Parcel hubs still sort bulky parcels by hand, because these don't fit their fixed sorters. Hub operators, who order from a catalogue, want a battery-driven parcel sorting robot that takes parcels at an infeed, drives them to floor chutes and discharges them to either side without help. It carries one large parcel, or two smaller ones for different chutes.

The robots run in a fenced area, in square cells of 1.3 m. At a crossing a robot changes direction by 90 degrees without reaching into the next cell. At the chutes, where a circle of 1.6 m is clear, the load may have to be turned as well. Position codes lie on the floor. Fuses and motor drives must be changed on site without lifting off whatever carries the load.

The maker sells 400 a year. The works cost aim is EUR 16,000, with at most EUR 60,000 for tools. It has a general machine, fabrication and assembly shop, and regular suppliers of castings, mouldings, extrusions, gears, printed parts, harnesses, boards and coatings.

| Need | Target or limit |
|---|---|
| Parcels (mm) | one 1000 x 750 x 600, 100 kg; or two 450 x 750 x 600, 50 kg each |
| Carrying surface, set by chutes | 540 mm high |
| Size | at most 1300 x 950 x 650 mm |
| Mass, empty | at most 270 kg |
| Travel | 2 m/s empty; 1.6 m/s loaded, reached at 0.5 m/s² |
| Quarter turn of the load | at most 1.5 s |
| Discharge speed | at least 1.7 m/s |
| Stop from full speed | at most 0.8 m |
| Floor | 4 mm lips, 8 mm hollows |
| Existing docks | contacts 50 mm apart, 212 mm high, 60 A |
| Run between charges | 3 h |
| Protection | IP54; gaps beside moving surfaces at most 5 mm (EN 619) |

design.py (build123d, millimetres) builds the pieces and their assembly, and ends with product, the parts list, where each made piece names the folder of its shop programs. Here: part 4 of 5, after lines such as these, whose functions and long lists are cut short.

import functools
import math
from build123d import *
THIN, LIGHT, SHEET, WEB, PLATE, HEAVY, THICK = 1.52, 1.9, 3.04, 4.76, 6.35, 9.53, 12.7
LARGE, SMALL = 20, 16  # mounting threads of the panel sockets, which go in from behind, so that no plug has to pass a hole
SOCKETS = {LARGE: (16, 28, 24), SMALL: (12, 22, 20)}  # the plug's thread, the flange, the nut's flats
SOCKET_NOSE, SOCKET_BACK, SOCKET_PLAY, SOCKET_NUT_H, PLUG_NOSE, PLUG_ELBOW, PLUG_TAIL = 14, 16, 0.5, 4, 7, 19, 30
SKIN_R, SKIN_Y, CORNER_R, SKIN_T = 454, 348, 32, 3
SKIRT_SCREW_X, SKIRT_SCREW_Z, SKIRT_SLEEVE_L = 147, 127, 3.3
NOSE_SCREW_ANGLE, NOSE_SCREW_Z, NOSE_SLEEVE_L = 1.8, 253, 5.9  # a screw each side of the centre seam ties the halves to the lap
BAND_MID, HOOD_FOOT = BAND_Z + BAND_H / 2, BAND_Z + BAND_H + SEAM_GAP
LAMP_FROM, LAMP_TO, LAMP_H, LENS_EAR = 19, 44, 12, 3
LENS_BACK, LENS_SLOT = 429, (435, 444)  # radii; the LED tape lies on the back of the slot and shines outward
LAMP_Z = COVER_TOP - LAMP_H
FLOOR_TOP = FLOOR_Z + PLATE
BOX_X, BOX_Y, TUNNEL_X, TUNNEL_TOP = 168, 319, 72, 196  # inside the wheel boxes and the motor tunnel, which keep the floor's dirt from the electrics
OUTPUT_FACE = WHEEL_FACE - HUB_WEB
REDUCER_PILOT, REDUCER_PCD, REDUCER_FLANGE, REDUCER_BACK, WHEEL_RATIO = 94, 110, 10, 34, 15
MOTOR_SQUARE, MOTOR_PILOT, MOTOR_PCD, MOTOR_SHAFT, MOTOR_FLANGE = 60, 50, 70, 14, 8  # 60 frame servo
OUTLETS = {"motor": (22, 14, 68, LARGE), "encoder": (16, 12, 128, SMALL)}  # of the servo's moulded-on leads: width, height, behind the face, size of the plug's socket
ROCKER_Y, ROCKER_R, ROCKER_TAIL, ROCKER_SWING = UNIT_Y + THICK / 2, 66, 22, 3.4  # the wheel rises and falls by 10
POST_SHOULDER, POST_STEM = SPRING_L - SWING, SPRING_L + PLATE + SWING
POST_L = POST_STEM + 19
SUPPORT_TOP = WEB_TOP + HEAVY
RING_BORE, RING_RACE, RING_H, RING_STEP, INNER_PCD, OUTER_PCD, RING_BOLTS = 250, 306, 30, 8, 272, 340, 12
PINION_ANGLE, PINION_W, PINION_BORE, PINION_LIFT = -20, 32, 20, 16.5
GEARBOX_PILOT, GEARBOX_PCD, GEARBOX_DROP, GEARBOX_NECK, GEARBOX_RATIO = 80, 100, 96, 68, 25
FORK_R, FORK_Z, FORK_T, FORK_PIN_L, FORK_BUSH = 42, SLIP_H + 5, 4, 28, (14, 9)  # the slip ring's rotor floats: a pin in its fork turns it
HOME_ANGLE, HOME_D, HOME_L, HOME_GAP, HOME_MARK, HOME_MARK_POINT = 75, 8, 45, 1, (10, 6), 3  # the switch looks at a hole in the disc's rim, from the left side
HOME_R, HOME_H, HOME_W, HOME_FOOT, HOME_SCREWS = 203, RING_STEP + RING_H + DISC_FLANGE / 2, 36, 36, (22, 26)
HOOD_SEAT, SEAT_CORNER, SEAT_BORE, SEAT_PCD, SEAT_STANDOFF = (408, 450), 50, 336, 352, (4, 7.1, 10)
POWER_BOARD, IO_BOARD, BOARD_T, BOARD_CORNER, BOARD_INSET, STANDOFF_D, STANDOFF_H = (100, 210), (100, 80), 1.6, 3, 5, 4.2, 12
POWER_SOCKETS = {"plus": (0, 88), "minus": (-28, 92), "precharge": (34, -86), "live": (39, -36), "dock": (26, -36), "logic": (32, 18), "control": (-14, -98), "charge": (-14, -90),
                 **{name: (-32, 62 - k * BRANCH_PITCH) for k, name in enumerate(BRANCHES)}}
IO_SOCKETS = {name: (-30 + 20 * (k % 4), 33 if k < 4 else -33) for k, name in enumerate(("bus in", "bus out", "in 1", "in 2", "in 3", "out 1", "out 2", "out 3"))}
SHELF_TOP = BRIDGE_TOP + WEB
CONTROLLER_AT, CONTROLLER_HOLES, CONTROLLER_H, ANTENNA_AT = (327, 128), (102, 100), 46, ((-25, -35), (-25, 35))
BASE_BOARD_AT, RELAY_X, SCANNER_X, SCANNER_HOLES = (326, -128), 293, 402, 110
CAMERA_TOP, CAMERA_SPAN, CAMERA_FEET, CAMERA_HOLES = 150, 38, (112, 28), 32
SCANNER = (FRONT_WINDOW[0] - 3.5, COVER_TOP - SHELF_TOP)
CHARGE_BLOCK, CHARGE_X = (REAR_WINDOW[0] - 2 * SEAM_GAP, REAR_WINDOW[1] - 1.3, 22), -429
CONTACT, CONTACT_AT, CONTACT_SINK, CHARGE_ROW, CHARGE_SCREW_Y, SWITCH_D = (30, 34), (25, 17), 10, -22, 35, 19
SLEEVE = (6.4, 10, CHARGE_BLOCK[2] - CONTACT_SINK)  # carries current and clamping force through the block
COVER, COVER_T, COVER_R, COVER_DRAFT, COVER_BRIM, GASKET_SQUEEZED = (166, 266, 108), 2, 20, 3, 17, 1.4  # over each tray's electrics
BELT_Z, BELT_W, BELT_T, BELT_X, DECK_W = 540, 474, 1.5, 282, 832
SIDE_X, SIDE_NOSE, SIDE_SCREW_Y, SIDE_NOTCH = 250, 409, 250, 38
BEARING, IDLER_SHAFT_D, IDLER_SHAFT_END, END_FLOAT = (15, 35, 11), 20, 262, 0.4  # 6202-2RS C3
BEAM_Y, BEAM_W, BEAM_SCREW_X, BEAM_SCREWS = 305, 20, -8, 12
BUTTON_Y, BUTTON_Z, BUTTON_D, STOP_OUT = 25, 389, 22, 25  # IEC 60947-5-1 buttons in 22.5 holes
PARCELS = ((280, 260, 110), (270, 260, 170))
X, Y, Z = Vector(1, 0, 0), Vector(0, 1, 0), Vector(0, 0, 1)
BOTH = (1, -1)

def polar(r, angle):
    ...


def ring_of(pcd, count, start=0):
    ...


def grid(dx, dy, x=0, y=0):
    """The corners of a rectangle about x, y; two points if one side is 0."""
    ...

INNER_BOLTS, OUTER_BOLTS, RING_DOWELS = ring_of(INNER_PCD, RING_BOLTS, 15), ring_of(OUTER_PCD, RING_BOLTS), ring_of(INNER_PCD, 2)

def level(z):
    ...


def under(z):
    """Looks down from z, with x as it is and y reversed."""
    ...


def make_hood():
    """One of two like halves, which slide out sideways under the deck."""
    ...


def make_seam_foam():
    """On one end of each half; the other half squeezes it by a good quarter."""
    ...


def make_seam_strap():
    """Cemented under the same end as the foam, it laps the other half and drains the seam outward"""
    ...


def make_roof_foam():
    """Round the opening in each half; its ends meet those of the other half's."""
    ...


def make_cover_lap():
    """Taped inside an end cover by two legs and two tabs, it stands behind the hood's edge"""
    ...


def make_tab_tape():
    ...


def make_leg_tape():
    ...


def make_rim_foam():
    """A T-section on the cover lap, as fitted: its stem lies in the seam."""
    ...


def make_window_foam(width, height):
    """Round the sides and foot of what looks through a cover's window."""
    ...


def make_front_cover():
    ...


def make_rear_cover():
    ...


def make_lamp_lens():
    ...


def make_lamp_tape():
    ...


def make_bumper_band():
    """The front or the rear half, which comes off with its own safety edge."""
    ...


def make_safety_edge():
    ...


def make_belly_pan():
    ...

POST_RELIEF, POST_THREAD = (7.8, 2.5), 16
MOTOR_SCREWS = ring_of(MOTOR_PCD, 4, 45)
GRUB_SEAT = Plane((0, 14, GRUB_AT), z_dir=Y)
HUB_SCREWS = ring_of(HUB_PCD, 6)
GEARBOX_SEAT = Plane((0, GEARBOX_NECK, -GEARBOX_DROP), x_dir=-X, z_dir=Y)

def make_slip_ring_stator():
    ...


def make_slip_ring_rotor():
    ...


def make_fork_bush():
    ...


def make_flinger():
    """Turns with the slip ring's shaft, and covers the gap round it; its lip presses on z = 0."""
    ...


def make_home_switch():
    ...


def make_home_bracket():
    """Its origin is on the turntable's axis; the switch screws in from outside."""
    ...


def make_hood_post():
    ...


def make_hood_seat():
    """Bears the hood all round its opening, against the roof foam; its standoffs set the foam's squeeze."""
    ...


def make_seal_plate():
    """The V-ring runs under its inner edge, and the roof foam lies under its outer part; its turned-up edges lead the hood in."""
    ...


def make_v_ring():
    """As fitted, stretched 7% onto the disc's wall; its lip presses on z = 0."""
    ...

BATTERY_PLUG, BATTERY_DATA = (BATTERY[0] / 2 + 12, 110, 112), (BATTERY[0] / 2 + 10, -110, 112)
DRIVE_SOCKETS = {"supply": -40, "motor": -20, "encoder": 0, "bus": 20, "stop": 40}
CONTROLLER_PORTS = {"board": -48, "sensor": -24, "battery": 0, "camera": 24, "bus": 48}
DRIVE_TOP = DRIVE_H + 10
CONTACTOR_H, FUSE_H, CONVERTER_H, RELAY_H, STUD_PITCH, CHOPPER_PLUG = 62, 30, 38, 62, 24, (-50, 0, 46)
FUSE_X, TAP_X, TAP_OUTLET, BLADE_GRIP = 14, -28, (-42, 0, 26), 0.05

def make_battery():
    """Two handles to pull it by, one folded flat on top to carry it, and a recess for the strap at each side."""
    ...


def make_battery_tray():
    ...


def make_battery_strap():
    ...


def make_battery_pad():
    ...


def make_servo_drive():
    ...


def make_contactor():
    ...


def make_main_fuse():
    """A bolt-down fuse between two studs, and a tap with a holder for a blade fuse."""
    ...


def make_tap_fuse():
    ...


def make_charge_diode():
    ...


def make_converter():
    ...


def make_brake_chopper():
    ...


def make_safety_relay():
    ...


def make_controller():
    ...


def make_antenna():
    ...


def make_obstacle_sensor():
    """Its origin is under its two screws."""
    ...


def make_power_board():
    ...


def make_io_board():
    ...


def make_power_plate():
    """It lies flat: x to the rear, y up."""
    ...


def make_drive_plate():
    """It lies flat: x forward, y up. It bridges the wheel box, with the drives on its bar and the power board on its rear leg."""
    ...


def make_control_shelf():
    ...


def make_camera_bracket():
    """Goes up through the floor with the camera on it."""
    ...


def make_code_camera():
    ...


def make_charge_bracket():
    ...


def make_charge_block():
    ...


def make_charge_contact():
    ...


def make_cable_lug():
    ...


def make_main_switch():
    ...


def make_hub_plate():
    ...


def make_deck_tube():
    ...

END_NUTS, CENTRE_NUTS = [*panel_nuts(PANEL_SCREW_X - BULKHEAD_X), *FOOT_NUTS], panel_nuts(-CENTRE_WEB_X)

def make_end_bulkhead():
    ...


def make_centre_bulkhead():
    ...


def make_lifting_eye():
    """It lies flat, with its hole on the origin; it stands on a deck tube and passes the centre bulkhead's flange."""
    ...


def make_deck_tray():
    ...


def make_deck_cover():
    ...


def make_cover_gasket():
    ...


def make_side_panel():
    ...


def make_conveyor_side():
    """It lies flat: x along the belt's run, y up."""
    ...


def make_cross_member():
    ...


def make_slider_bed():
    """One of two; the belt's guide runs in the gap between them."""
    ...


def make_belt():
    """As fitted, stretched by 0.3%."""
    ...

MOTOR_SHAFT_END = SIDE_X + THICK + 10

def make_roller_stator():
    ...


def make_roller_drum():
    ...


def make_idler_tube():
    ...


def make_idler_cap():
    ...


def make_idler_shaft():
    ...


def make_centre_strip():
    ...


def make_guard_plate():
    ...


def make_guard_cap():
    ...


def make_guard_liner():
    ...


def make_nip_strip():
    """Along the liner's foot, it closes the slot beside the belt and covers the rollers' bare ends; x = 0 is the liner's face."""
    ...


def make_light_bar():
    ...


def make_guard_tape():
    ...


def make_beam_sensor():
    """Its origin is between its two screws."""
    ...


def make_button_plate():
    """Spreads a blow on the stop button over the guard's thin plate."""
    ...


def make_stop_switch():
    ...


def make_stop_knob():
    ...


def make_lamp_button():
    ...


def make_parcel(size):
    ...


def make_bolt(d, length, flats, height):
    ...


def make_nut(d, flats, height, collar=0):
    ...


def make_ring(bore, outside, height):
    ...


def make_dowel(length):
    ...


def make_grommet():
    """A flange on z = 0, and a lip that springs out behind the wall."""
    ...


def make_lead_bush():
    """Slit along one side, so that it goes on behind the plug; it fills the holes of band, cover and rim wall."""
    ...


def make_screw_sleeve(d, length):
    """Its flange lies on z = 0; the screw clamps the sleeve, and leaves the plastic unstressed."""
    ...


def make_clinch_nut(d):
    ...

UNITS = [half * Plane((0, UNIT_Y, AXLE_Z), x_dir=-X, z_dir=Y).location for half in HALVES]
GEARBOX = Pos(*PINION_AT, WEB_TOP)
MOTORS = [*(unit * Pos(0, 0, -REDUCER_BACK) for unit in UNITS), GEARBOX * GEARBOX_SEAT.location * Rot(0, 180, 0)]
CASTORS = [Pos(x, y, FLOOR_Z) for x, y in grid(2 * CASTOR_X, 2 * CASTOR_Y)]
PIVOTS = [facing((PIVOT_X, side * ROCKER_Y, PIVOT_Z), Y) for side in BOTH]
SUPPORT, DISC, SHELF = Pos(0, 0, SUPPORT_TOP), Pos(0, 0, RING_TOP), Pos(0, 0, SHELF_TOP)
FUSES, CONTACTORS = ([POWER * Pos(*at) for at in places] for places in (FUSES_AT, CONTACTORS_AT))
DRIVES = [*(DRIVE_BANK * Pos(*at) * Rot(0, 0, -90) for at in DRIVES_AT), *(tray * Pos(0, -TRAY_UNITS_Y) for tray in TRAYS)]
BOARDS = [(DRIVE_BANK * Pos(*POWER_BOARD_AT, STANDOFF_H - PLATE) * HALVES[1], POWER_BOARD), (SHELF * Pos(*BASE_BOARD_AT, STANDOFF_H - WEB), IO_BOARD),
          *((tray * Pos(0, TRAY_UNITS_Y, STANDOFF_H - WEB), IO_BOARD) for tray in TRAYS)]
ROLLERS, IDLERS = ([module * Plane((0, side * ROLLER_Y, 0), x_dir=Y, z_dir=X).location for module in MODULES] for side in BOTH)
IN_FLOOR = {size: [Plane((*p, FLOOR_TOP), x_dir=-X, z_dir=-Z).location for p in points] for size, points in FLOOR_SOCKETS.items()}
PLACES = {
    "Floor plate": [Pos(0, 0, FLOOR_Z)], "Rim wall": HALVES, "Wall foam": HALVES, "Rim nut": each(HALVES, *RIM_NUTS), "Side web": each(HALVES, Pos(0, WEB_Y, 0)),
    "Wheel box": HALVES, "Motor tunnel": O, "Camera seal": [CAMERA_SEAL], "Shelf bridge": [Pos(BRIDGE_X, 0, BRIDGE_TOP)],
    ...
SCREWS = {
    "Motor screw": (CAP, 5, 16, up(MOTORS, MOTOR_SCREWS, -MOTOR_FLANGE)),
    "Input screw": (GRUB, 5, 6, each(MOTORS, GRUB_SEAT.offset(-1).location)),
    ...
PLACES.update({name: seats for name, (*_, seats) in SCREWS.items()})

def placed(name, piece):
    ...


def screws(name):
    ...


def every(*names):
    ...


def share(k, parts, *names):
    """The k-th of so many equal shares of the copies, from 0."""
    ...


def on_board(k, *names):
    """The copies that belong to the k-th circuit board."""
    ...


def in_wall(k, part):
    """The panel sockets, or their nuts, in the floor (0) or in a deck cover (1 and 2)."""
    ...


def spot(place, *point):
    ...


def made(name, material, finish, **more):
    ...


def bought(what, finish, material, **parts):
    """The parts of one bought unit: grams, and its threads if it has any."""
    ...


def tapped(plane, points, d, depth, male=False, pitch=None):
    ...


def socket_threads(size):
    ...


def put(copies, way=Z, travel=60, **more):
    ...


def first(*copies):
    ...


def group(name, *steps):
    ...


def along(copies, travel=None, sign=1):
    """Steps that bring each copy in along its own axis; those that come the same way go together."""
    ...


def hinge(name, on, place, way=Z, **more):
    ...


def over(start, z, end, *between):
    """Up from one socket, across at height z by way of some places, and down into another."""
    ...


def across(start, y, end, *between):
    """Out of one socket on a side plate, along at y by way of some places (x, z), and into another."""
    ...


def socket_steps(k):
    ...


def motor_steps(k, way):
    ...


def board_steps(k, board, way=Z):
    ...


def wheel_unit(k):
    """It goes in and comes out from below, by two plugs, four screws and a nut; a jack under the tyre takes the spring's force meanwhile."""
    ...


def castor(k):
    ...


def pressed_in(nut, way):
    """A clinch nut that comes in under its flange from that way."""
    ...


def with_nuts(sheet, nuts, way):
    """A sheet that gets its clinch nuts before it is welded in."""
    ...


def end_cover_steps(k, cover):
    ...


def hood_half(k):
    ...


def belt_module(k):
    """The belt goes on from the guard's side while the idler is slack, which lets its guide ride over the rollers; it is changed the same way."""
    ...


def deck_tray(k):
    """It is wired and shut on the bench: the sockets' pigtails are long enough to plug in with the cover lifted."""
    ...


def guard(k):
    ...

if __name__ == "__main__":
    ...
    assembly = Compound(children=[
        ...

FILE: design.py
        *placed("Deck dowel", make_dowel(16)),  # Deck dowel
        *placed("Slip ring stator", make_slip_ring_stator()),  # Slip ring stator
        *placed("Slip ring rotor", make_slip_ring_rotor()),  # Slip ring rotor
        *placed("Fork pin", make_dowel(FORK_PIN_L)),  # Fork pin
        *placed("Fork bush", make_fork_bush()),  # Fork bush
        *placed("Flinger", make_flinger()),  # Flinger
        *placed("Hood post", make_hood_post()),  # Hood post
        *placed("Hood seat", make_hood_seat()),  # Hood seat
        *placed("Seat standoff", make_ring(*SEAT_STANDOFF)),  # Seat standoff
        *placed("Seal plate", make_seal_plate()),  # Seal plate
        *placed("V ring", make_v_ring()),  # V ring
        *placed("Home bracket", make_home_bracket()),  # Home bracket
        *placed("Home switch", make_home_switch()),  # Home switch
        *placed("Home nut", make_nut(HOME_D, 13, 4)),  # Home nut
        *placed("Battery tray", make_battery_tray()),  # Battery tray
        *placed("Strap nut", make_clinch_nut(6)),  # Strap nut
        *placed("Battery", make_battery()),  # Battery
        *placed("Battery strap", make_battery_strap()),  # Battery strap
        *placed("Battery pad", make_battery_pad()),  # Battery pad
        *placed("Contact sleeve", make_ring(*SLEEVE)),  # Contact sleeve
        *placed("Power plate", make_power_plate()),  # Power plate
        *placed("Converter", make_converter()),  # Converter
        *placed("Brake chopper", make_brake_chopper()),  # Brake chopper
        *placed("Contactor", make_contactor()),  # Contactor
        *placed("Main fuse", make_main_fuse()),  # Main fuse
        *placed("Tap fuse", make_tap_fuse()),  # Tap fuse
        *placed("Charge diode", make_charge_diode()),  # Charge diode
        *placed("Drive plate", make_drive_plate()),  # Drive plate
        *placed("Servo drive", make_servo_drive()),  # Servo drive
        *placed("Power board", make_power_board()),  # Power board
        *placed("IO board", make_io_board()),  # IO board
        *placed("Standoff", make_ring(3, STANDOFF_D, STANDOFF_H)),  # Standoff
        *placed("Control shelf", make_control_shelf()),  # Control shelf
        *placed("Controller", make_controller()),  # Controller
        *placed("Antenna", make_antenna()),  # Antenna
        *placed("Safety relay", make_safety_relay()),  # Safety relay
        *placed("Obstacle sensor", make_obstacle_sensor()),  # Obstacle sensor
        *placed("Camera bracket", make_camera_bracket()),  # Camera bracket
        *placed("Code camera", make_code_camera()),  # Code camera
        *placed("Charge bracket", make_charge_bracket()),  # Charge bracket
        *placed("Charge block", make_charge_block()),  # Charge block
        *placed("Charge contact", make_charge_contact()),  # Charge contact
        *placed("Cable lug", make_cable_lug()),  # Cable lug
        *placed("Main switch", make_main_switch()),  # Main switch
        *placed("Switch nut", make_nut(SWITCH_D, 22, 3)),  # Switch nut
        *placed("Belly pan", make_belly_pan()),  # Belly pan
        *placed("Pan sleeve", make_screw_sleeve(5, SKIN_T)),  # Pan sleeve
        *placed("Hood", make_hood()),  # Hood
        *placed("Seam foam", make_seam_foam()),  # Seam foam
        *placed("Seam strap", make_seam_strap()),  # Seam strap
        *placed("Roof foam", make_roof_foam()),  # Roof foam
        *placed("Skirt sleeve", make_screw_sleeve(5, SKIRT_SLEEVE_L)),  # Skirt sleeve
        *placed("Nose sleeve", make_screw_sleeve(5, NOSE_SLEEVE_L)),  # Nose sleeve
        *placed("Cover lap", make_cover_lap()),  # Cover lap
        *placed("Lap nut", make_clinch_nut(5)),  # Lap nut
        *placed("Tab tape", make_tab_tape()),  # Tab tape
        *placed("Leg tape", make_leg_tape()),  # Leg tape
        *placed("Rim foam", make_rim_foam()),  # Rim foam
        *placed("Front foam", make_window_foam(*SCANNER)),  # Front foam
        *placed("Rear foam", make_window_foam(*CHARGE_BLOCK[:2])),  # Rear foam
        *placed("Front cover", make_front_cover()),  # Front cover
        *placed("Rear cover", make_rear_cover()),  # Rear cover
        *placed("Lamp lens", make_lamp_lens()),  # Lamp lens
        *placed("Lamp tape", make_lamp_tape()),  # Lamp tape
        *placed("Bumper band", make_bumper_band()),  # Bumper band
        *placed("Lead bush", make_lead_bush()),  # Lead bush
        *placed("Safety edge", make_safety_edge()),  # Safety edge
        *placed("Hub plate", make_hub_plate()),  # Hub plate
        *placed("Deck tube", make_deck_tube()),  # Deck tube
        *placed("End bulkhead", make_end_bulkhead()),  # End bulkhead
        *placed("Centre bulkhead", make_centre_bulkhead()),  # Centre bulkhead
        *placed("Lifting eye", make_lifting_eye()),  # Lifting eye
        *placed("Deck tray", make_deck_tray()),  # Deck tray
        *placed("Cover gasket", make_cover_gasket()),  # Cover gasket
        *placed("Deck cover", make_deck_cover()),  # Deck cover
        *placed("Cover sleeve", make_screw_sleeve(4, COVER_T + GASKET_SQUEEZED)),  # Cover sleeve
        *placed("Side panel", make_side_panel()),  # Side panel
        *placed("Clinch nut", make_clinch_nut(6)),  # Clinch nut
        *placed("Bulkhead nut", make_clinch_nut(5)),  # Bulkhead nut
        *placed("Conveyor side", make_conveyor_side()),  # Conveyor side
        *placed("Cross member", make_cross_member()),  # Cross member
        *placed("Slider bed", make_slider_bed()),  # Slider bed
        *placed("Belt", make_belt()),  # Belt
        *placed("Roller stator", make_roller_stator()),  # Roller stator
        *placed("Roller drum", make_roller_drum()),  # Roller drum
        *placed("Roller nut", make_nut(16, 24, 8)),  # Roller nut
        *placed("Idler tube", make_idler_tube()),  # Idler tube
        *placed("Idler shaft", make_idler_shaft()),  # Idler shaft
        *placed("Idler cap", make_idler_cap()),  # Idler cap
        *placed("Bearing inner", make_ring(BEARING[0], 21.4, BEARING[2])),  # Bearing inner
        *placed("Bearing outer", make_ring(21.5, *BEARING[1:])),  # Bearing outer
        *placed("Tension screw", make_bolt(6, 45, 10, 4)),  # Tension screw
        *placed("Centre strip", make_centre_strip()),  # Centre strip
        *placed("Guard plate", make_guard_plate()),  # Guard plate
        *placed("Guard cap", make_guard_cap()),  # Guard cap
        *placed("Guard liner", make_guard_liner()),  # Guard liner
        *placed("Nip strip", make_nip_strip()),  # Nip strip
        *placed("Light bar", make_light_bar()),  # Light bar
        *placed("Guard tape", make_guard_tape()),  # Guard tape
        *placed("Grommet", make_grommet()),  # Grommet
        *placed("Beam sensor", make_beam_sensor()),  # Beam sensor
        *placed("Stop switch", make_stop_switch()),  # Stop switch
        *placed("Stop knob", make_stop_knob()),  # Stop knob
        *placed("Lamp button", make_lamp_button()),  # Lamp button
        *placed("Button plate", make_button_plate()),  # Button plate
        *placed("Button nut", make_nut(BUTTON_D, 26, 4)),  # Button nut
        *placed("Large parcel", make_parcel(PARCELS[1])),  # Large parcel
        *placed("Small parcel", make_parcel(PARCELS[0])),  # Small parcel
        *screws("Motor screw"),  # Motor screw
        *screws("Input screw"),  # Input screw
        *screws("Reducer screw"),  # Reducer screw
        *screws("Hub screw"),  # Hub screw
        *screws("Pivot screw"),  # Pivot screw
        *screws("Castor screw"),  # Castor screw
        *screws("Limiter screw"),  # Limiter screw
        *screws("Support screw"),  # Support screw
        *screws("Gearbox screw"),  # Gearbox screw
        *screws("Pinion screw"),  # Pinion screw
        *screws("Shroud screw"),  # Shroud screw
        *screws("Ring screw"),  # Ring screw
        *screws("Disc screw"),  # Disc screw
        *screws("Slip ring screw"),  # Slip ring screw
        *screws("Home screw"),  # Home screw
        *screws("Post screw"),  # Post screw
        *screws("Seat screw"),  # Seat screw
        *screws("Seal screw"),  # Seal screw
        *screws("Strap screw"),  # Strap screw
        *screws("Tray foot screw"),  # Tray foot screw
        *screws("Floor screw"),  # Floor screw
        *screws("Plate screw"),  # Plate screw
        *screws("Shelf screw"),  # Shelf screw
        *screws("Power screw"),  # Power screw
        *screws("Control screw"),  # Control screw
        *screws("Drive screw"),  # Drive screw
        *screws("Board screw"),  # Board screw
        *screws("Camera screw"),  # Camera screw
        *screws("Camera foot screw"),  # Camera foot screw
        *screws("Charge foot screw"),  # Charge foot screw
        *screws("Block screw"),  # Block screw
        *screws("Contact screw"),  # Contact screw
        *screws("Pan screw"),  # Pan screw
        *screws("Skirt screw"),  # Skirt screw
        *screws("Nose screw"),  # Nose screw
        *screws("Band screw"),  # Band screw
        *screws("Deck screw"),  # Deck screw
        *screws("Tray screw"),  # Tray screw
        *screws("Cover screw"),  # Cover screw
        *screws("Panel screw"),  # Panel screw
        *screws("Panel foot screw"),  # Panel foot screw
        *screws("Bed screw"),  # Bed screw
        *screws("Member screw"),  # Member screw
        *screws("Module screw"),  # Module screw
        *screws("Strip screw"),  # Strip screw
        *screws("Beam screw"),  # Beam screw
        *screws("Ledge screw"),  # Ledge screw
        *screws("Guard screw"),  # Guard screw
    ])

    STEEL, SOFT_STEEL, ALLOY, BENT_ALLOY = "mild steel S235", "steel DC01", "aluminium 6061-T6", "aluminium 5052-H32"
    ORANGE, FRAME_PAINT, ZINC, BLACK = "#e0700f paint", "#2a2c30 paint", "zinc steel", "black plastic"
    SERVO = "servo motor 48 V 400 W, 1.27 N m, 3000 rpm, 60 frame, with 24 V spring brake of 2 N m, 2500-line encoder and moulded-on leads, IP65"
    REDUCER = "planetary wheel reducer 15:1, 80 N m, with taper roller bearings and lip seal"
    RIGHT_ANGLE = "right-angle planetary gearbox 25:1, size 80, 85 N m"
    ROLLER = "motor roller 67 x 494, last 7 at each end 61 across, 48 V 450 W, 8 N m, 550 rpm, gearless, with encoder, guide groove and two leads with plugs 11.5 across, IP66"
    STOP = "emergency stop button 22 mm, two break contacts and one signal contact, 24 V 3 A, sealed back"
    pieces = {
        **made("Floor plate", STEEL, FRAME_PAINT), **made("Rim wall", STEEL, FRAME_PAINT), **made("Side web", STEEL, FRAME_PAINT),
        **made("Wheel box", STEEL, FRAME_PAINT), **made("Motor tunnel", STEEL, FRAME_PAINT), **made("Shelf bridge", STEEL, FRAME_PAINT),
        **made("Rocker", STEEL, FRAME_PAINT), **made("Spring lug", STEEL, FRAME_PAINT), **made("Pivot pin", "structural steel S355", FRAME_PAINT),
        **made("Pivot block", STEEL, ZINC),
        **made("Limiter post", "steel C45", ZINC, threads=tapped(level(POST_L), [(0, 0)], 10, POST_L - POST_STEM - POST_RELIEF[1], male=True)),
        **made("Rocker spring", "spring steel", "blackened steel"), **made("Wheel hub", "cast iron", "dark grey paint"),
        **made("Turntable support", STEEL, ZINC), **made("Pinion", "case-hardening steel 16MnCr5", "blackened steel"),
        **made("Turntable disc", "aluminium A356", "aluminium"), **made("Hood post", ALLOY, "aluminium"), **made("Pinion shroud", SOFT_STEEL, ZINC), **made("Seal plate", SOFT_STEEL, FRAME_PAINT),
        **made("Hood seat", BENT_ALLOY, "aluminium"), **made("Home bracket", STEEL, ZINC, threads=tapped(Plane.YZ.offset(HOME_R + WEB), [(0, HOME_H)], HOME_D, WEB, pitch=1)),
        **made("Seam strap", "ABS", "#e0700f plastic"), **made("Cover lap", BENT_ALLOY, "aluminium"), **made("Button plate", STEEL, ZINC), **made("Nip strip", STEEL, ORANGE),
        **made("Battery tray", SOFT_STEEL, ZINC), **made("Battery strap", SOFT_STEEL, ZINC), **made("Camera bracket", SOFT_STEEL, ZINC), **made("Charge bracket", STEEL, ZINC),
        **made("Power plate", BENT_ALLOY, "aluminium"), **made("Drive plate", BENT_ALLOY, "aluminium"), **made("Control shelf", BENT_ALLOY, "aluminium"),
        **made("Charge block", "phenolic laminate", BLACK), **made("Charge contact", "copper", "nickel"),
        **made("Power board", "FR4", "green plastic"), **made("IO board", "FR4", "green plastic"),
        **made("Hood", "ABS", "#e0700f plastic"), **made("Belly pan", "ABS", "#141518 plastic"),
        **made("Front cover", "ABS", "#4d5563 plastic"), **made("Rear cover", "ABS", "#4d5563 plastic"), **made("Lamp lens", "acrylic", "#bdaeff plastic"),
        **made("Bumper band", BENT_ALLOY, "#9aa0a8 paint"),
        **made("Hub plate", STEEL, FRAME_PAINT), **made("Deck tube", STEEL, FRAME_PAINT), **made("End bulkhead", STEEL, FRAME_PAINT), **made("Centre bulkhead", STEEL, FRAME_PAINT),
        **made("Lifting eye", "structural steel S355", FRAME_PAINT), **made("Deck cover", "ABS", "#141518 plastic"), **made("Cover gasket", "foam", "black rubber"),
        **made("Deck tray", BENT_ALLOY, "aluminium"), **made("Side panel", SOFT_STEEL, ORANGE),
        **made("Conveyor side", ALLOY, "#1c1d21 paint"), **made("Cross member", "aluminium 6063-T6", "aluminium"),
        **made("Slider bed", "stainless steel 304", "stainless steel"), **made("Centre strip", STEEL, "#3d444c paint"),
        **made("Idler tube", ALLOY, "aluminium"), **made("Idler cap", ALLOY, "aluminium"), **made("Idler shaft", "steel C45", "blackened steel"),
        **made("Guard plate", SOFT_STEEL, ORANGE), **made("Guard cap", SOFT_STEEL, ORANGE), **made("Guard liner", SOFT_STEEL, ORANGE), **made("Light bar", "PC", "#cbbfff plastic"),
        **bought(SERVO, "black paint", "aluminium", Servo_stator=850, Servo_rotor=400, Servo_brake=400, Servo_encoder=100),
        **bought(REDUCER, "steel", "steel", Reducer_housing=(2100, tapped(under(-REDUCER_BACK), MOTOR_SCREWS, 5, 10)), Reducer_sun=(150, tapped(GRUB_SEAT, [(0, 0)], 5, 7)),
                 Reducer_output=(1500, tapped(level(OUTPUT_FACE), HUB_SCREWS, 8, 14))),
        **bought(RIGHT_ANGLE, "aluminium", "steel", Gearbox_input=(150, tapped(GRUB_SEAT, [(0, 0)], 5, 7)), Gearbox_output=(1200, tapped(level(PINION_LIFT + PINION_W - 1), [(0, 0)], 8, 19)),
                 Gearbox_housing=(2300, [*tapped(GEARBOX_SEAT, MOTOR_SCREWS, 5, 10), *tapped(level(0), ring_of(GEARBOX_PCD, 4, 45), 6, 12)])),
        # The slewing ring's maker adds the dowel hole and the dowel slot (H7 wide) to order; its balls are drawn as one ring
        **bought("sealed four-point slewing ring bearing 250 x 384 x 38, 126 outer teeth of module 3, hardened", "steel", "steel",
                 Slewing_inner=5900, Slewing_outer=(8300, tapped(level(RING_STEP + RING_H), OUTER_BOLTS, 8, 16))),
        **bought("slip ring with drive fork, 4 x 30 A, 2 x 10 A and 18 x 2 A, IP54", BLACK, "aluminium", Slip_ring_stator=430, Slip_ring_rotor=420),
        **bought("twin-wheel swivel castor 60, polyurethane, 200 kg", ZINC, "steel", Castor_plate=400, Castor_fork=300, Castor_wheel=350),
        **bought("press-on polyurethane tyre 200 x 50 x 170", "#303236 rubber", "polyurethane", Tyre=900),
        **bought(ROLLER, ZINC, "steel", Roller_drum=2830,
                 Roller_stator=(3600, [t for plane in (level(MOTOR_SHAFT_END), under(-MOTOR_SHAFT_END)) for t in tapped(plane, [(0, 0)], 16, MOTOR_SHAFT_END - SIDE_X, True, 1.5)])),
        **bought("endless PVC conveyor belt 474 x 1.5 x 1734 with K6 guide", "#2b343a rubber", "rubber", Belt=1490),
        **bought("lithium battery pack 50.4 V 38.5 Ah, 160 A peak, with management board, protection and thermistor", "#2f5f9e paint", "steel", Battery=18000),
        **bought("servo drive 24 to 80 V, 15 A, 45 A peak, CAN, inputs for safe torque off and quick stop, brake output", "#3a3f47 paint", "aluminium", Servo_drive=420),
        **bought("DC contactor 80 V 150 A, 24 V coil, with mirror contact", BLACK, "PA6", Contactor=230),
        **bought("fuse block with 100 A 80 V bolt-down fuse and a blade-fused tap", BLACK, "PA6", Main_fuse=120), **bought("blade fuse 7.5 A 80 V", "brown plastic", "PA6", Tap_fuse=1.5),
        **bought("ideal diode module 150 V 100 A on an insulated base", BLACK, "aluminium", Charge_diode=110),
        **bought("spherical plain bearing GE17 17 x 30 x 14, hard chrome on PTFE, sealed, maintenance-free", "steel", "steel", Pivot_bush=21, Pivot_ball=19),
        **bought("keyed panel socket M20, 30 A, with O-ring and pigtail, IP67", "nickel", "brass", Large_socket=(45, socket_threads(LARGE))),
        **bought("keyed panel socket M16, coded for its lead, 2 to 16 A, with O-ring and pigtail, IP67", "nickel", "brass", Small_socket=(25, socket_threads(SMALL))),
        **bought("sealing washer 20 x 28 x 1.5", "black rubber", "rubber EPDM", Large_washer=0.5), **bought("sealing washer 16 x 22 x 1.5", "black rubber", "rubber EPDM", Small_washer=0.3),
        **bought("panel nut M20 x 1.5", "nickel", "brass", Large_nut=(7, tapped(level(SOCKET_NUT_H), [(0, 0)], LARGE, SOCKET_NUT_H, pitch=1.5))),
        **bought("panel nut M16 x 1.5", "nickel", "brass", Small_nut=(5, tapped(level(SOCKET_NUT_H), [(0, 0)], SMALL, SOCKET_NUT_H, pitch=1.5))),
        **bought("keyed angled plug with screw ring M16, 30 A, IP67", BLACK, "PA6", Motor_plug=(30, tapped(level(0), [(0, 0)], SOCKETS[LARGE][0], PLUG_NOSE, True, 1))),
        **bought("keyed angled plug with screw ring M12, 17 poles, IP67", BLACK, "PA6", Encoder_plug=(15, tapped(level(0), [(0, 0)], SOCKETS[SMALL][0], PLUG_NOSE, True, 1))),
        **bought("DC converter 36 to 72 V in, 24 V 6 A out", "aluminium", "aluminium", Converter=320),
        **bought("brake chopper, on at 62 V, with 1.5 ohm resistor for 2.5 kW peak and 5 kJ a stop", "aluminium", "aluminium", Brake_chopper=650),
        **bought("configurable safety relay 24 V: two-channel inputs for stop loop and near zone, two 8k2 safety edge inputs, reset and feedback inputs, instant and timed contacts", "yellow plastic", "PA6", Safety_relay=320),
        **bought("vehicle controller 24 V 15 W with inertial unit, Wi-Fi and CAN", "#3a3f47 paint", "aluminium", Controller=(750, tapped(level(CONTROLLER_H), ANTENNA_AT, 6, 8, pitch=0.75))),
        **bought("Wi-Fi stub antenna", BLACK, "ABS", Antenna=(10, tapped(level(0), [(0, 0)], 6, 6, True, 0.75))),
        **bought("infrared time-of-flight obstacle sensor 24 V 3 W, with two switched outputs for its near zone", "#0c0c10 plastic", "PC", Obstacle_sensor=260),
        **bought("floor code camera with ring light 24 V 4 W, IP67", BLACK, "aluminium", Code_camera=(180, tapped(level(0), grid(CAMERA_HOLES, 0), 4, 8))),
        **bought("inductive proximity switch M8 24 V, 2 mm on all metals", "nickel", "brass", Home_switch=(14, tapped(level(0), [(0, 0)], HOME_D, HOME_L - 8, True, 1))),
        **bought("through-beam photoelectric sensor 24 V", "#0c0c10 plastic", "ABS", Beam_sensor=(25, tapped(under(0), grid(0, BEAM_SCREWS), 3, 7))),
        **bought("latching push switch 19 mm 24 V 5 A", "stainless steel", "stainless steel", Main_switch=(30, tapped(level(0), [(0, 0)], SWITCH_D, 28, True, 1))),
        **bought("panel nut M19 x 1", "nickel", "brass", Switch_nut=(3, tapped(level(3), [(0, 0)], SWITCH_D, 3, pitch=1))),
        **bought(STOP, BLACK, "PA6", Stop_switch=(35, tapped(level(0), [(0, 0)], BUTTON_D, 14, True, 1))), **bought(STOP, "#c4122a plastic", "PA6", Stop_knob=8),
        **bought("illuminated start button 22 mm 24 V, two make contacts, sealed back", "#b9b4ff plastic", "PC", Lamp_button=(28, tapped(level(0), [(0, 0)], BUTTON_D, 14, True, 1))),
        **bought("panel nut M22 x 1", "nickel", "brass", Button_nut=(7, tapped(level(4), [(0, 0)], BUTTON_D, 4, pitch=1))),
        **bought("self-adhesive rubber safety edge switch 18 x 8, 24 V, with 8k2 end resistor and M8 plug", "#17181b rubber", "rubber EPDM", Safety_edge=120),
        **bought("self-adhesive LED tape 24 V 2 W, 190 long", "white plastic", "silicone", Lamp_tape=6), **bought("self-adhesive LED tape 24 V 5 W, 500 long", "white plastic", "silicone", Guard_tape=15),
        **bought("ring cable lug 10 mm2 M6", "tin", "copper", Cable_lug=6), **bought("parallel key DIN 6885 A 6 x 6 x 25", "steel", "steel", Pinion_key=7),
        **bought("washer DIN 7349 M10", ZINC, "steel", Stop_washer=12),
        **bought("washer DIN 440 M8", ZINC, "steel", End_washer=13), **bought("copper spacer sleeve 10 x 6.4 x 12", "tin", "copper", Contact_sleeve=5),
        **bought("self-adhesive foam pad 300 x 50 x 5", "black rubber", "foam", Battery_pad=11), **bought("self-adhesive foam sealing tape 3 x 2, 1410 long", "black rubber", "foam", Wall_foam=1.3),
        **bought("self-adhesive foam sealing tape 3 x 3, 325 long", "black rubber", "foam", Seam_foam=0.5), **bought("self-adhesive T-section foam seal 11 x 6, 1130 long", "black rubber", "foam", Rim_foam=9),
        **bought("self-adhesive foam sealing tape 8 x 3.2 with a slip skin, 605 long", "black rubber", "foam", Roof_foam=2.5),
        **bought("double-sided acrylic foam tape 39 x 34 x 3", "grey rubber", "foam", Tab_tape=3), **bought("double-sided acrylic foam tape 82 x 16 x 3", "grey rubber", "foam", Leg_tape=3),
        **bought("flanged compression limiter for M5, knurled, 8 x 3.3", ZINC, "steel", Skirt_sleeve=1.4), **bought("flanged compression limiter for M5, knurled, 8 x 3", ZINC, "steel", Pan_sleeve=1.3),
        **bought("flanged compression limiter for M5, knurled, 8 x 5.9", ORANGE, "steel", Nose_sleeve=1.8), **bought("flanged compression limiter for M4, knurled, 6.5 x 3.4", ZINC, "steel", Cover_sleeve=0.8),
        **bought("self-adhesive foam sealing tape 8 x 2, 250 long", "black rubber", "foam", Front_foam=0.6), **bought("self-adhesive foam sealing tape 8 x 2, 265 long", "black rubber", "foam", Rear_foam=0.6),
        **bought("V-ring seal VL 325, NBR", "black rubber", "rubber NBR", V_ring=45), **bought("V-ring seal VA 25, NBR", "black rubber", "rubber NBR", Flinger=2),
        **bought("rubber sleeve 14 x 8 x 9", "black rubber", "rubber NBR", Fork_bush=1),
        **bought("split cable seal for a hole of 16, one cable", "black rubber", "rubber EPDM", Camera_seal=2),
        **bought("rubber cable grommet for a hole of 8", "black rubber", "rubber", Grommet=0.4), **bought("slit rubber cable bush 12 x 9", "black rubber", "rubber", Lead_bush=1.3),
        **bought("cardboard parcel 270 x 260 x 170", "#b99a6b paint", "card", Large_parcel=1200), **bought("wrapped parcel 280 x 260 x 110", "#23272f paint", "card", Small_parcel=800),
        "Lock nut": {"bought": "ISO7040 M10"}, "Home nut": {"bought": "ISO4035 M8x1"}, "Roller nut": {"bought": "ISO4035 M16x1.5"}, "Tension screw": {"bought": "ISO4017 M6x45"},
        "Block dowel": {"bought": "ISO2338 8x18"}, "Fork pin": {"bought": f"ISO2338 8x{FORK_PIN_L}"}, "Ring dowel": {"bought": "ISO2338 8x24"}, "Deck dowel": {"bought": "ISO2338 8x16"},
        "Standoff": {"bought": "STANDOFF M3x12"}, "Seat standoff": {"bought": "STANDOFF M4x10"}, "Lap nut": {"bought": "CLINCH M5"},
        "Clinch nut": {"bought": "CLINCH M6"}, "Strap nut": {"bought": "CLINCH M6"}, "Rim nut": {"bought": "CLINCH M5"}, "Bulkhead nut": {"bought": "CLINCH M5"},
        "Bearing inner": {"bought": "BEARING 6202"}, "Bearing outer": {"bought": "BEARING 6202"},
        **{name: {"bought": f"{standard} M{d}x{length}"} for name, (standard, d, length, _) in SCREWS.items()},
    }
    for name in ("Panel screw", "Strip screw", "Tension screw", "Roller nut"):
        pieces[name]["finish"] = "blackened steel"
    pieces["Band screw"]["finish"], pieces["Nose screw"]["finish"] = pieces["Bumper band"]["finish"], ORANGE
    pieces["Large parcel"]["prop"] = pieces["Small parcel"]["prop"] = True

    SIDES, CORNERS = ("left", "right"), ("front left", "front right", "rear left", "rear right")
    bodies = {
        "chassis": ["Floor plate-1"],
        **{f"{side} rocker": [*share(k, 2, "Rocker", "Pivot pin", "Pivot ball", "Spring lug", "Reducer housing", "Reducer screw"), *share(k, 3, "Servo stator", "Servo brake", "Servo encoder", "Motor screw")]
           for k, side in enumerate(SIDES)},
        **{f"{corner} swivel": share(k, 4, "Castor fork") for k, corner in enumerate(CORNERS)},
        **{f"{corner} castor": share(k, 4, "Castor wheel") for k, corner in enumerate(CORNERS)},
        **{f"{side} wheel": share(k, 2, "Wheel hub", "Tyre", "Reducer output", "Hub screw") for k, side in enumerate(SIDES)},
        **{f"{side} rotor": [f"Servo rotor-{k + 1}", f"Reducer sun-{k + 1}", f"Input screw-{k + 1}"] for k, side in enumerate(SIDES)},
        "turntable rotor": ["Servo rotor-3", "Gearbox input-1", "Input screw-3"],
        "pinion": every("Pinion", "Pinion key", "Gearbox output", "End washer", "Pinion screw"),
        "slip ring": every("Slip ring rotor", "Flinger"),
        # The belts run round their rollers, and are listed with the deck that carries them
        "turntable": [*every("Slewing outer", "Turntable disc", "V ring", "Disc screw", "Fork pin", "Fork bush", "Deck dowel", "Deck screw", "Hub plate", "Deck tube", "End bulkhead",
                             "Lifting eye", "Cover gasket", "Deck cover", "Cover screw", "Cover sleeve", "Large washer", "Small washer", "Nip strip",
                             "Centre bulkhead", "Clinch nut", "Bulkhead nut", "Deck tray", "Tray screw", "Side panel", "Panel screw", "Panel foot screw", "Conveyor side", "Cross member", "Slider bed",
                             "Bed screw", "Member screw", "Module screw", "Tension screw", "Belt", "Roller stator", "Roller nut", "Idler shaft", "Bearing inner", "Centre strip",
                             "Strip screw", "Guard plate", "Guard cap", "Guard liner", "Light bar", "Guard tape", "Grommet", "Beam sensor", "Beam screw", "Stop switch", "Stop knob",
                             "Lamp button", "Button plate", "Button nut", "Ledge screw", "Guard screw"), *(copy for k in (1, 2) for part in ("socket", "nut") for copy in in_wall(k, part)),
                      *share(3, 5, "Servo drive", "Drive screw"), *share(4, 5, "Servo drive", "Drive screw"), *every("IO board")[1:], *on_board(2, "Standoff", "Board screw"), *on_board(3, "Standoff", "Board screw")],
        **{f"belt {k + 1}": share(k, 2, "Roller drum") for k in (0, 1)},
        **{f"idler {k + 1}": share(k, 2, "Idler tube", "Idler cap", "Bearing outer") for k in (0, 1)},
        "parcel 1": ["Large parcel-1"], "parcel 2": ["Small parcel-1"],
    }

    def pairs(a, b, how):
        """Joins the copies of a to those of b, shared out evenly."""
        return [[copy, every(b)[k * len(PLACES[b]) // len(PLACES[a])], how] for k, copy in enumerate(every(a))]

    cover_nuts, per_end = every("Bulkhead nut"), len(END_NUTS)
    clinched = {
        **{f"Rim wall-{k + 1}": (share(k, 2, "Rim nut"), Z) for k in (0, 1)},
        **{f"End bulkhead-{k + 1}": (cover_nuts[k * per_end : (k + 1) * per_end], way * X) for k, way in enumerate(BOTH)},
        "Centre bulkhead-1": (cover_nuts[2 * per_end :], X),
    }

    joins = [
        *pairs("Rim wall", "Floor plate", "weld"), ["Rim wall-1", "Rim wall-2", "weld"], *pairs("Side web", "Floor plate", "weld"), *pairs("Motor tunnel", "Floor plate", "weld"),
        *([cross, side, "weld"] for cross in every("Motor tunnel", "Shelf bridge") for side in every("Side web")),
        *pairs("Wheel box", "Floor plate", "weld"), *pairs("Wheel box", "Side web", "weld"), *pairs("Pivot pin", "Rocker", "weld"), *pairs("Spring lug", "Rocker", "weld"),
        *pairs("Lifting eye", "Deck tube", "weld"), *pairs("Lifting eye", "Centre bulkhead", "weld"),
        *pairs("Deck tube", "Hub plate", "weld"), ["Centre bulkhead-1", "Hub plate-1", "weld"],
        *([tube, web, "weld"] for tube in every("Deck tube") for web in every("End bulkhead", "Centre bulkhead")),
        *pairs("Guard liner", "Guard plate", "weld"), *pairs("Guard cap", "Guard plate", "weld"), *pairs("Guard cap", "Guard liner", "weld"), *pairs("Nip strip", "Guard liner", "weld"),
        *pairs("Pivot bush", "Pivot block", "press"), *pairs("Tyre", "Wheel hub", "press"), *pairs("Strap nut", "Battery tray", "press"),
        *pairs("Block dowel", "Pivot block", "press"), *pairs("Ring dowel", "Turntable support", "press"), *pairs("Deck dowel", "Turntable disc", "press"),
        *pairs("Fork pin", "Turntable disc", "press"), *pairs("Fork bush", "Fork pin", "press"), *pairs("Flinger", "Slip ring rotor", "press"),
        *pairs("Idler cap", "Idler tube", "press"), *pairs("Bearing outer", "Idler cap", "press"), *pairs("Seat standoff", "Hood seat", "press"), *pairs("Lap nut", "Cover lap", "press"),
        *pairs("Skirt sleeve", "Hood", "press"), *pairs("Nose sleeve", "Hood", "press"), *pairs("Pan sleeve", "Belly pan", "press"), *pairs("Cover sleeve", "Deck cover", "press"),
        *pairs("Tap fuse", "Main fuse", "press"),
        *([copy, plate, "press"] for k, plate in enumerate(["Drive plate-1", "Control shelf-1", *every("Deck tray")]) for copy in on_board(k, "Standoff")),
        *([nut, sheet, "press"] for k, sheet in enumerate(["End bulkhead-1", "Centre bulkhead-1", "End bulkhead-2", "Centre bulkhead-1"]) for nut in share(k, 4, "Clinch nut")),

        *([nut, sheet, "press"] for sheet, (nuts, _) in clinched.items() for nut in nuts),
        *([copy, "Front cover-1" if k < 2 else "Rear cover-1", "glue"] for k, copy in enumerate(every("Lamp lens"))), *pairs("Lamp tape", "Lamp lens", "glue"),
        *([tape, piece, "glue"] for k, cover in enumerate(every("Front cover", "Rear cover")) for tape in share(k, 2, "Tab tape", "Leg tape") for piece in (cover, f"Cover lap-{k + 1}")),
        *pairs("Seam strap", "Hood", "glue"), *pairs("Roof foam", "Hood", "glue"), *pairs("Safety edge", "Bumper band", "glue"), *pairs("Battery pad", "Battery strap", "glue"),
        *pairs("Wall foam", "Rim wall", "glue"), *pairs("Seam foam", "Hood", "glue"), *pairs("Rim foam", "Cover lap", "glue"), *pairs("Front foam", "Obstacle sensor", "glue"), *pairs("Rear foam", "Charge block", "glue"),
        *pairs("V ring", "Turntable disc", "press"),  # it holds by its own stretch
        *pairs("Light bar", "Guard liner", "glue"),  # by acrylic foam tape, which gives as the bar warms
        *pairs("Guard tape", "Guard liner", "glue"), *pairs("Grommet", "Guard liner", "snap"), *pairs("Lead bush", "Bumper band", "press"),
        *pairs("Camera seal", "Motor tunnel", "snap"),
    ]

    joints = [
        # The floor holds the rockers at 0; a wheel sinks only into a hollow
        *(hinge(f"{side} rocker", "chassis", pivot, range=[-ROCKER_SWING, ROCKER_SWING]) for side, pivot in zip(SIDES, PIVOTS)),
        *(hinge(f"{side} {what}", f"{side} rocker", unit, Z * way) for what in ("wheel", "rotor") for side, unit, way in zip(SIDES, UNITS, BOTH)),
        *(hinge(f"{corner} swivel", "chassis", CASTORS[k]) for k, corner in enumerate(CORNERS)),
        *(hinge(f"{corner} castor", f"{corner} swivel", PLACES["Castor wheel"][k]) for k, corner in enumerate(CORNERS)),
        hinge("turntable", "chassis", DISC), hinge("pinion", "chassis", GEARBOX), hinge("turntable rotor", "chassis", MOTORS[2]), hinge("slip ring", "chassis", SUPPORT),
        *(hinge(f"belt {k + 1}", "turntable", ROLLERS[k], Z * way) for k, way in enumerate(BOTH)),
        *(hinge(f"idler {k + 1}", "turntable", IDLERS[k], Z * way) for k, way in enumerate(BOTH)),
        *({"name": f"parcel {k + 1}", "type": "slide", "on": "turntable", "moves": f"parcel {k + 1}", "at": [way * BELT_X, 0, BELT_Z], "axis": [0, -way, 0], "range": [0, 400], "loose": True}
          for k, way in enumerate(BOTH)),
    ]

    order = [
        *(with_nuts(sheet, nuts, way) for sheet, (nuts, way) in clinched.items()),
        group("chassis frame", first("Floor plate-1"), put(every("Side web")), put("Motor tunnel-1", Z, 160), put("Wheel box-1", Y, 100), put("Wheel box-2", -Y, 100), put("Shelf bridge-1"),
              put("@rim wall-1", Z, 160), put("@rim wall-2", Z, 160)),
        first("@chassis frame"), put("Wall foam-1", Z, 140), put("Wall foam-2", Z, 140), *socket_steps(0),
        *wheel_unit(0), *wheel_unit(1), *(step for k in range(4) for step in castor(k)),
        group("camera", first("Camera bracket-1"), put("Code camera-1", -Z, 80), along(every("Camera screw"))), put("@camera", -Z, 100), *along(every("Camera foot screw")),
        *along(every("Camera seal"), 8), put(every("Converter", "Brake chopper"), Z, 120), *along(every("Floor screw")),
        group("control shelf", first("Control shelf-1"), board_steps(1, "IO board-1"), put(every("Controller", "Safety relay", "Obstacle sensor")), along(every("Control screw")), put(every("Antenna"), Z, 10)),
        put("@control shelf"), *along(every("Shelf screw")), put("Front foam-1", X, 30),
        group("charging block", first("Charge block-1"), put(every("Charge contact"), -X, 15), put(every("Contact sleeve"), X, 15), put(every("Cable lug"), X, 10), along(every("Contact screw")), put("Main switch-1", -X, 40), put("Switch nut-1", X, 25)),
        # The battery slides in and out at the rear with its strap, while hood, rear cover and charge bracket are off
        group("battery tray", first("Battery tray-1"), put(every("Strap nut"), -Z, 10)), put("@battery tray", Z, 160), *along(every("Tray foot screw")),
        group("strap", first("Battery strap-1"), put("Battery pad-1", -Z, 200)), group("battery", first("Battery-1"), put("@strap", Z, 220)),
        put("@battery", -X, 280), *along(every("Strap screw")),
        put("Charge bracket-1"), *along(every("Charge foot screw")), put("@charging block", -X, 30), *along(every("Block screw")), put("Rear foam-1", -X, 30),
        group("turntable drive", first(*every("Gearbox housing", "Gearbox output", "Gearbox input")), motor_steps(2, Y)),
        group("turntable", first("Turntable support-1"), put("@turntable drive", -Z, 60), along(every("Gearbox screw")), put(every("Ring dowel"), Z, 26),
              put(every("Slewing inner", "Slewing outer")), along(every("Ring screw")), put("Pinion key-1", (*polar(1, PINION_ANGLE), 0), 10), put("Pinion-1", Z, 40), put("End washer-1"),
              along(every("Pinion screw")), put("Home bracket-1"), along(every("Home screw")), put(every("Slip ring stator", "Slip ring rotor")), along(every("Slip ring screw")),
              put("Pinion shroud-1"), along(every("Shroud screw")), put(every("Hood post")), along(every("Post screw"))),
        group("disc", first("Turntable disc-1"), put(every("Fork pin", "Deck dowel"), Z, 30), put("Fork bush-1", -Z, 15)),
        put("@turntable", Z, 190), *along(every("Support screw")), put("@disc", Z, 85), *along(every("Disc screw")), put("Flinger-1", Z, 15),
        group("power plate", first("Power plate-1"), put(every("Contactor", "Main fuse", "Charge diode"), Y), along(every("Power screw"))),
        group("drive plate", first("Drive plate-1"), board_steps(0, "Power board-1", -Y)), put("@power plate", Z, 230), put("@drive plate", Z, 240), *along(every("Plate screw")),
        group("hood seat", first("Hood seat-1"), put(every("Seat standoff"), -Z, 12)), put("V ring-1", Z, 40), put("@hood seat", Z, 50), *along(every("Seat screw")),
        put("Seal plate-1", Z, 40), *along(every("Seal screw")),
        group("belly pan", first("Belly pan-1"), along(every("Pan sleeve"), 6)), put("@belly pan", -Z, 80), *along(every("Pan screw")),
        group("deck frame", first("Hub plate-1"), put(every("Deck tube")), put("@centre bulkhead-1"), put("@end bulkhead-1", X), put("@end bulkhead-2", -X), put(every("Lifting eye"), Z, 75)),
        # The holes for the belt modules are drilled in the welded frame, and their nuts pressed in then
        *deck_tray(0), *deck_tray(1),
        group("deck", first("@deck frame"), [pressed_in(nut, way) for k, way in enumerate((X, X, -X, X)) for nut in share(k, 4, "Clinch nut")],
              put("@deck tray 1", -Z, 120), put("@deck tray 2", -Z, 120), along(every("Tray screw"))),
        put("@deck", Z, 30), *along(every("Deck screw")), *belt_module(0), *belt_module(1), put("Centre strip-1"), *along(every("Strip screw")),
        # The leads of slip ring, rollers and guards are plugged into the deck covers from the sides, before the panels go on
        *guard(0), *guard(1), put("Side panel-1", Y, 220), put("Side panel-2", -Y, 220), *along(every("Panel screw")), *along(every("Panel foot screw")),
        *end_cover_steps(0, "Front cover-1"), *end_cover_steps(1, "Rear cover-1"),
        # Drives, fuses and home switch go in last, from the sides, as they are changed in service
        put(every("Servo drive")[:3], -Y, 130), *along(every("Drive screw")[:12]), *along(every("Tap fuse"), 100), *along(every("Home switch"), 130, -1), *along(every("Home nut"), 100),
        *hood_half(0), *hood_half(1), *along(every("Skirt screw", "Nose screw")),
        put(every("Large parcel", "Small parcel")),
    ]

    # Rails
    #   Pack, 50.4 V: battery, the upper fuse block (100 A), then the live studs of both contactors; the minus leads of pack and charger share a stud on the power board.
    #   Drive bus, 50.4 V, 53 A, 151 A if all five motors peak at once: drive contactor, then a 30 A fuse and an XT60 plug for each drive and for the brake chopper.
    #     Each belt's drive has two 30 A rings of the slip ring to itself. The chopper burns what the pack won't take back, from 62 V; the clamp diode behind it starts at 65 V, and the drives bear 80 V.
    #   Charge, 57.4 V (4.1 V a cell, which leaves room for braking), 60 A: the plus contact, the lower fuse block, the ideal diode and the charge contactor; either of the last two keeps the pack off the contacts.
    #     The contactor's coil is in series with a relay on the power board that only a charger of the right polarity pulls in. The base's I/O board switches it, and reads that relay
    #     and the contactor's mirror contact; the robot doesn't leave the dock until both have dropped.
    #   Taps: the thin leads from the pack and from the charging contacts to the power board each start behind a 7.5 A blade fuse in their fuse block.
    #   Logic, 24 V, 6 A, of which 3.6 A are used: from either tap, through a diode each and a 5 A fuse on the power board, to the converter and the base I/O board;
    #     through its 5 A fuse on to the controller, and along the violet cable (24 V, CAN) to the drives, the slip ring's 10 A rings and the deck's boards.
    #     So a dock or a service charger wakes a robot whose pack has cut off; it then charges, or frees its brakes to be pushed while a start button is held.
    #   The main switch wakes the pack's own board.
    # Loads and inputs
    #   Wheel and turntable motors, 11 A, 33 A peak: drives 1 to 3, by the orange cable, which also carries the 24 V brake from the drive's brake output; encoders by the green one.
    #     The wheel motors' leads end in angled plugs under the floor.
    #   Motor rollers, 10 A, 26 A peak: drives 4 and 5 on the deck, power and encoder through the hollow shaft; the slim plugs pass the side's slot and the nut.
    #   Camera, obstacle sensor, battery board: controller. Home switch, base lamps, charge contactor: base I/O board.
    #   Each deck I/O board, by the guard's socket: one beam's receiver and the other's emitter, a light bar, a start button with its lamp, and the stop button's signal contact.
    # Stop circuit, by the yellow cables alone; no board, bus or program of the robot's has a part in it
    #   Into the safety relay: both break contacts of each stop button and the start buttons' second contacts (through the slip ring), both safety edges,
    #     the two outputs of the obstacle sensor's near zone, and the drive contactor's mirror contact.
    #   Out of it, to the stop socket of all five drives: the torque-off pair, the quick-stop input, and the brakes' 24 V; and to the drive contactor and the precharge relay.
    #   Safety edge: quick-stop input and brakes' supply open at once, within 20 ms, so that motors and spring brakes act together; torque-off pair and contactor open 1 s later.
    #     The spring brakes alone give 600 N at the tyres and 300 N m at the deck.
    #   Reset, by a start button (after the near zone, by itself once it is clear): one contact pulls in the precharge relay, and 5 s later the others close the contactor and the torque-off pair.
    # Each cable is drawn once, whatever its number of cores, and without its lugs, ties and straight plugs
    RED, DARK, POWERED, SENSED, BUS, GREY, SAFE = (f"{colour} rubber" for colour in ("red", "black", "orange", "green", "#6a3fa0", "grey", "yellow"))
    power = {name: spot(BOARDS[0][0], *p, BOARD_T) for name, p in POWER_SOCKETS.items()}
    base_io, deck_io = ({name: spot(place, *p, BOARD_T) for name, p in IO_SOCKETS.items()} for place, _ in BOARDS[1:3])
    drive = lambda k, name, x=0, y=0: spot(DRIVES[k], x, DRIVE_SOCKETS[name] + y, DRIVE_TOP)
    battery = lambda p, y=0, out=0: spot(PLACES["Battery"][0] * Pos(out, y), *p)
    # Studs on the power plate, the front one (-1) or the rear one: their tips, or their sides, where a lug leaves by x and y
    tip = lambda place, x, height, side: spot(place, x, 0, height) if side is None else spot(place, x + 5 * side[0], 5 * side[1], height - 5)
    stud = lambda k, end, side=None: tip(CONTACTORS[k], end * STUD_PITCH / 2, CONTACTOR_H, side)
    fuse = lambda k, end, side=None: tip(FUSES[k], FUSE_X + end * STUD_PITCH, FUSE_H, side)
    diode = lambda end, side=None: tip(PLACES["Charge diode"][0], end * STUD_PITCH, FUSE_H, side)
    UP, DOWN, BACK = (0, 1), (0, -1), (1, 0)
    coil, tap = lambda k: spot(CONTACTORS[k], 0, -14, CONTACTOR_H - 4), lambda k: spot(FUSES[k], *TAP_OUTLET)
    converter = lambda side: spot(PLACES["Converter"][0], side * STUD_PITCH, 0, CONVERTER_H)
    chopper, main_switch, home = spot(PLACES["Brake chopper"][0], *CHOPPER_PLUG), spot(PLACES["Main switch"][0], 0, 0, -32), lambda out: spot(PLACES["Home switch"][0], 0, 0, -HOME_L - out)
    port = lambda name, x=20: spot(PLACES["Controller"][0], x, CONTROLLER_PORTS[name], CONTROLLER_H + 8)
    relay = lambda y, x=0: spot(PLACES["Safety relay"][0], x, y, RELAY_H)
    lug = lambda k: spot(PLACES["Cable lug"][k], 0, -9.5, 12)
    rise = lambda p, z: [p, (*p[:2], z)]
    out_to = lambda p, y: [p, (p[0], y, p[2])]
    beside = lambda p, x=0, y=0, z=0: (p[0] + x, p[1] + y, p[2] + z)
    tape = lambda angle: (*polar(LENS_SLOT[0] + 3.5, angle), LAMP_Z + LAMP_H / 2)
    edge = lambda angle, back=0: (*polar(SKIN_R + SHEET + 3 - back, angle), BAND_MID)
    slip = lambda x, y, z: rise((x, y, SUPPORT_TOP), z)[::-1]
    outlet_of = lambda k, name, x: spot(MOTORS[k], x, MOTOR_SQUARE / 2 + OUTLETS[name][1] / 2, -OUTLETS[name][2])
    from_motor = lambda k, name, side, reach: [outlet_of(k, name, side * x) for x in (OUTLETS[name][0] / 2, reach)]
    floor_socket = lambda k, size, z: rise(spot(IN_FLOOR[size][k], 0, 0, -SOCKET_BACK), z)[::-1]
    behind = lambda p, y, x, inside: [*out_to(p, y), (x, y, p[2]), (x, inside, p[2])]  # from the power board, round the plate's rear edge
    forward = lambda p, y, z, lane, height, turn: [*out_to(p, y), (p[0] + 35, y, z), (p[0] + 80, lane, height), (turn, lane, height)]  # from a drive, along the wheel box's roof
    LANE, GUTTER, LINKS = TUNNEL_TOP + 10, FLOOR_TOP + 5, stud(0, 1, UP)[1]  # over the tunnel; between a wheel box and the rim wall; the contactors' lugs
    base = [
        # Pack, charging contacts and drive bus
        (7, RED, battery(BATTERY_PLUG, 8), battery(BATTERY_PLUG, 8, 28), (-165, 208, 235), (-322, 208, 287), beside(fuse(0, 1, BACK), -35), fuse(0, 1, BACK)),
        (7, RED, *out_to(fuse(0, -1), LINKS), stud(1, -1, UP)), (7, RED, stud(1, -1, DOWN), stud(0, -1, UP)),
        (7, RED, lug(1), beside(lug(1), 27), (-390, 190, 205), (-325, 215, 215), beside(fuse(1, 1, BACK), -35), fuse(1, 1, BACK)),
        (7, RED, fuse(1, -1, DOWN), diode(-1, UP)), (7, RED, *out_to(diode(1), LINKS), stud(1, 1, UP)),
        (7, RED, stud(0, 1, BACK), (-319, LINKS, 132), (-319, 207, 132), (-150, 207, 132), (-150, -207, 132), (-321, -207, 132), (-321, -290, 132), *out_to(power["plus"], -290)[::-1]),
        (7, DARK, battery(BATTERY_PLUG, -8), battery(BATTERY_PLUG, -8, 28), (-165, 40, 150), (-165, -200, 122), (-311, -200, 122), (-311, -280, 122), (-270, -280, 92), *out_to(power["minus"], -280)[::-1]),
        (7, DARK, lug(0), beside(lug(0), 27), (-390, -190, 205), (-345, -245, 203), (-335, -280, 110), (-285, -305, 97), *out_to(beside(power["minus"], 7), -305)[::-1]),
        (4, RED, *out_to(tap(0), 280), (-157, 280, 287), (-157, 190, 287), (-156, 160, 195), (-156, -199, 195), (-200, -199, 200), (-270, -199, 232), *behind(power["live"], -257, -315, -199)[::-1]),
        (4, RED, *out_to(tap(1), 280), (-171, 280, 253), (-171, 195, 253), (-178, 160, 205), (-178, -199, 202), (-260, -199, 238), (-313, -199, 238), (-313, -263, 238), *out_to(power["dock"], -263)[::-1]),
        (7, DARK, *across(power["left"], -328.5, drive(0, "supply"))), (7, DARK, *across(power["right"], -328.5, drive(1, "supply"), (-40, 162))),
        (7, DARK, *across(power["turntable"], -328.5, drive(2, "supply"), (90, 150))),
        (7, DARK, *behind(power["belt 1"], -279, -318, -207), (-200, -207, 215), (-140, -170, LANE), *slip(-8, 6, LANE)),
        (7, DARK, *behind(power["belt 2"], -279, -318, -207), (-200, -207, 226), (-120, -178, LANE), *slip(-3, -6, LANE)),
        (7, DARK, *behind(power["chopper"], -279, -318, -207), (-190, -207, 240), (-120, -207, LANE), (190, -207, LANE), (250, -185, 165), (290, -110, 165), *rise(chopper, 165)[::-1]),
        # Wheel and turntable motors
        (8, POWERED, *forward(drive(0, "motor"), -330, 250, -300, 241, 210), (210, -180, 241), (125, -150, 175), (125, 75, 150), *floor_socket(0, LARGE, 150)),
        (8, POWERED, *forward(drive(1, "motor"), -330, 250, -310, 241, 220), (220, -165, 241), (210, -135, 150), *floor_socket(1, LARGE, 140)),
        (8, POWERED, *out_to(drive(2, "motor"), -330), (150, -330, 243), (230, -330, 243), (230, -150, 243), (150, -120, 180), *from_motor(2, "motor", -1, 55)[::-1]),
        (6, SENSED, *forward(drive(0, "encoder"), -322, 262, -298, 251, 208), (208, -175, 251), (135, -140, 185), (135, 20, 150), *floor_socket(0, SMALL, 135)),
        (6, SENSED, *forward(drive(1, "encoder"), -322, 262, -306, 251, 216), (216, -160, 251), (165, -130, 165), *floor_socket(1, SMALL, 135)),
        (6, SENSED, *out_to(drive(2, "encoder"), -322), (165, -322, 256), (241, -322, 256), (241, -180, 256), (241, -135, 180), (258, -105, 178), *from_motor(2, "encoder", 1, 50)[::-1]),
        # 24 V and CAN
        (5, RED, *behind(power["logic"], -262, -335, -216)[:3], (-335, -240, 200), (-300, -216, 203), (200, -216, 203), (240, -205, 150), *rise(converter(-1), 150)[::-1]),
        (5, GREY, *rise(converter(1), 145), (254, -150, 150), (254, -150, 240), *rise(base_io["bus in"], 240)[::-1]),
        (5, BUS, *over(base_io["bus out"], 270, port("board"))),
        (5, BUS, *rise(port("bus"), 268), (275, 200, 304), (275, -60, 304), (270, -230, 289), (225, -318, 289), *out_to(drive(2, "bus", -8, 3), -318)[::-1]),
        *((5, BUS, *across(drive(k + 1, "bus", -8, -3), -318, drive(k, "bus", -8, 3))) for k in (0, 1)),
        (5, BUS, *rise(port("bus", 14), 262), (260, 176, 262), (235, 150, 218), *slip(6, 6, 218)),
        (4, BUS, battery(BATTERY_DATA), battery(BATTERY_DATA, 0, 30), (-130, 60, 224), (180, 110, 224), (250, 128, 224), (255, 128, 275), *rise(port("battery"), 275)[::-1]),
        # Stop circuit
        (4, SAFE, *rise(relay(-30), 290), (250, -150, 296), (250, -250, 296), (215, -314, 296), *out_to(drive(2, "stop", -15, 3), -314)[::-1]),
        *((4, SAFE, *across(drive(k + 1, "stop", -15, -3), -314, drive(k, "stop", -15, 3))) for k in (0, 1)),
        (5, SAFE, *rise(relay(30), 285), (250, 45, 285), (250, 45, 212), (100, 0, 212), *slip(7, -5, 212)),
        (4, SAFE, *out_to(coil(0), 332), (-200, 332, 100), (200, 332, 100), (250, 240, 200), (262, 200, 290), *rise(relay(30, 12), 290)[::-1]),
        (3, SAFE, *behind(power["precharge"], -256, -308, -217), (-160, -217, 210), (240, -217, 210), (255, -205, 212), (275, -190, 280), *rise(relay(-30, 12), 280)[::-1]),
        (3, SAFE, (SCANNER_X, -4, SHELF_TOP + 30), (SCANNER_X - 16, -4, SHELF_TOP + 30), (SCANNER_X - 30, -10, 264), *rise(relay(0, 12), 264)[::-1]),
        (3, SAFE, edge(0), edge(0, 35), (385, 195, BAND_MID), (385, 195, 205), (330, 215, 268), (262, 205, 272), *rise(relay(0), 272)[::-1]),
        (3, SAFE, edge(180), edge(180, 24), (-425, 120, BAND_MID), (-380, 212, BAND_MID), (-316, 212, 120), (-316, 290, 120), (-250, 333, GUTTER), (210, 333, GUTTER),
         (262, 250, 140), (250, 205, 268), *rise(relay(0, -12), 268)[::-1]),
        # Charge contactor, sensors and lamps
        (4, GREY, *out_to(coil(1), 308), (-185, 308, 240), (-157, 300, 246), (-157, 190, 246), (-143, 150, 186), (-143, -185, 186), (-187, -186, 196), (-200, -199, 280), *behind(power["charge"], -268, -310, -199)[::-1]),
        *((3, GREY, *behind(beside(power["control"], 3.2 * k, z=3.2 * k), -268 - 3 * k, -312, -217), (-160, -217, 220 + 4 * k), (262, -217, 220 + 4 * k), *rise(base_io[name], 220 + 4 * k)[::-1])
          for k, name in zip((1, 0, -1), ("in 2", "out 3", "in 3"))),
        (3, GREY, home(0), home(20), (240, 225, 290), (262, 60, 296), *rise(base_io["in 1"], 285)[::-1]),
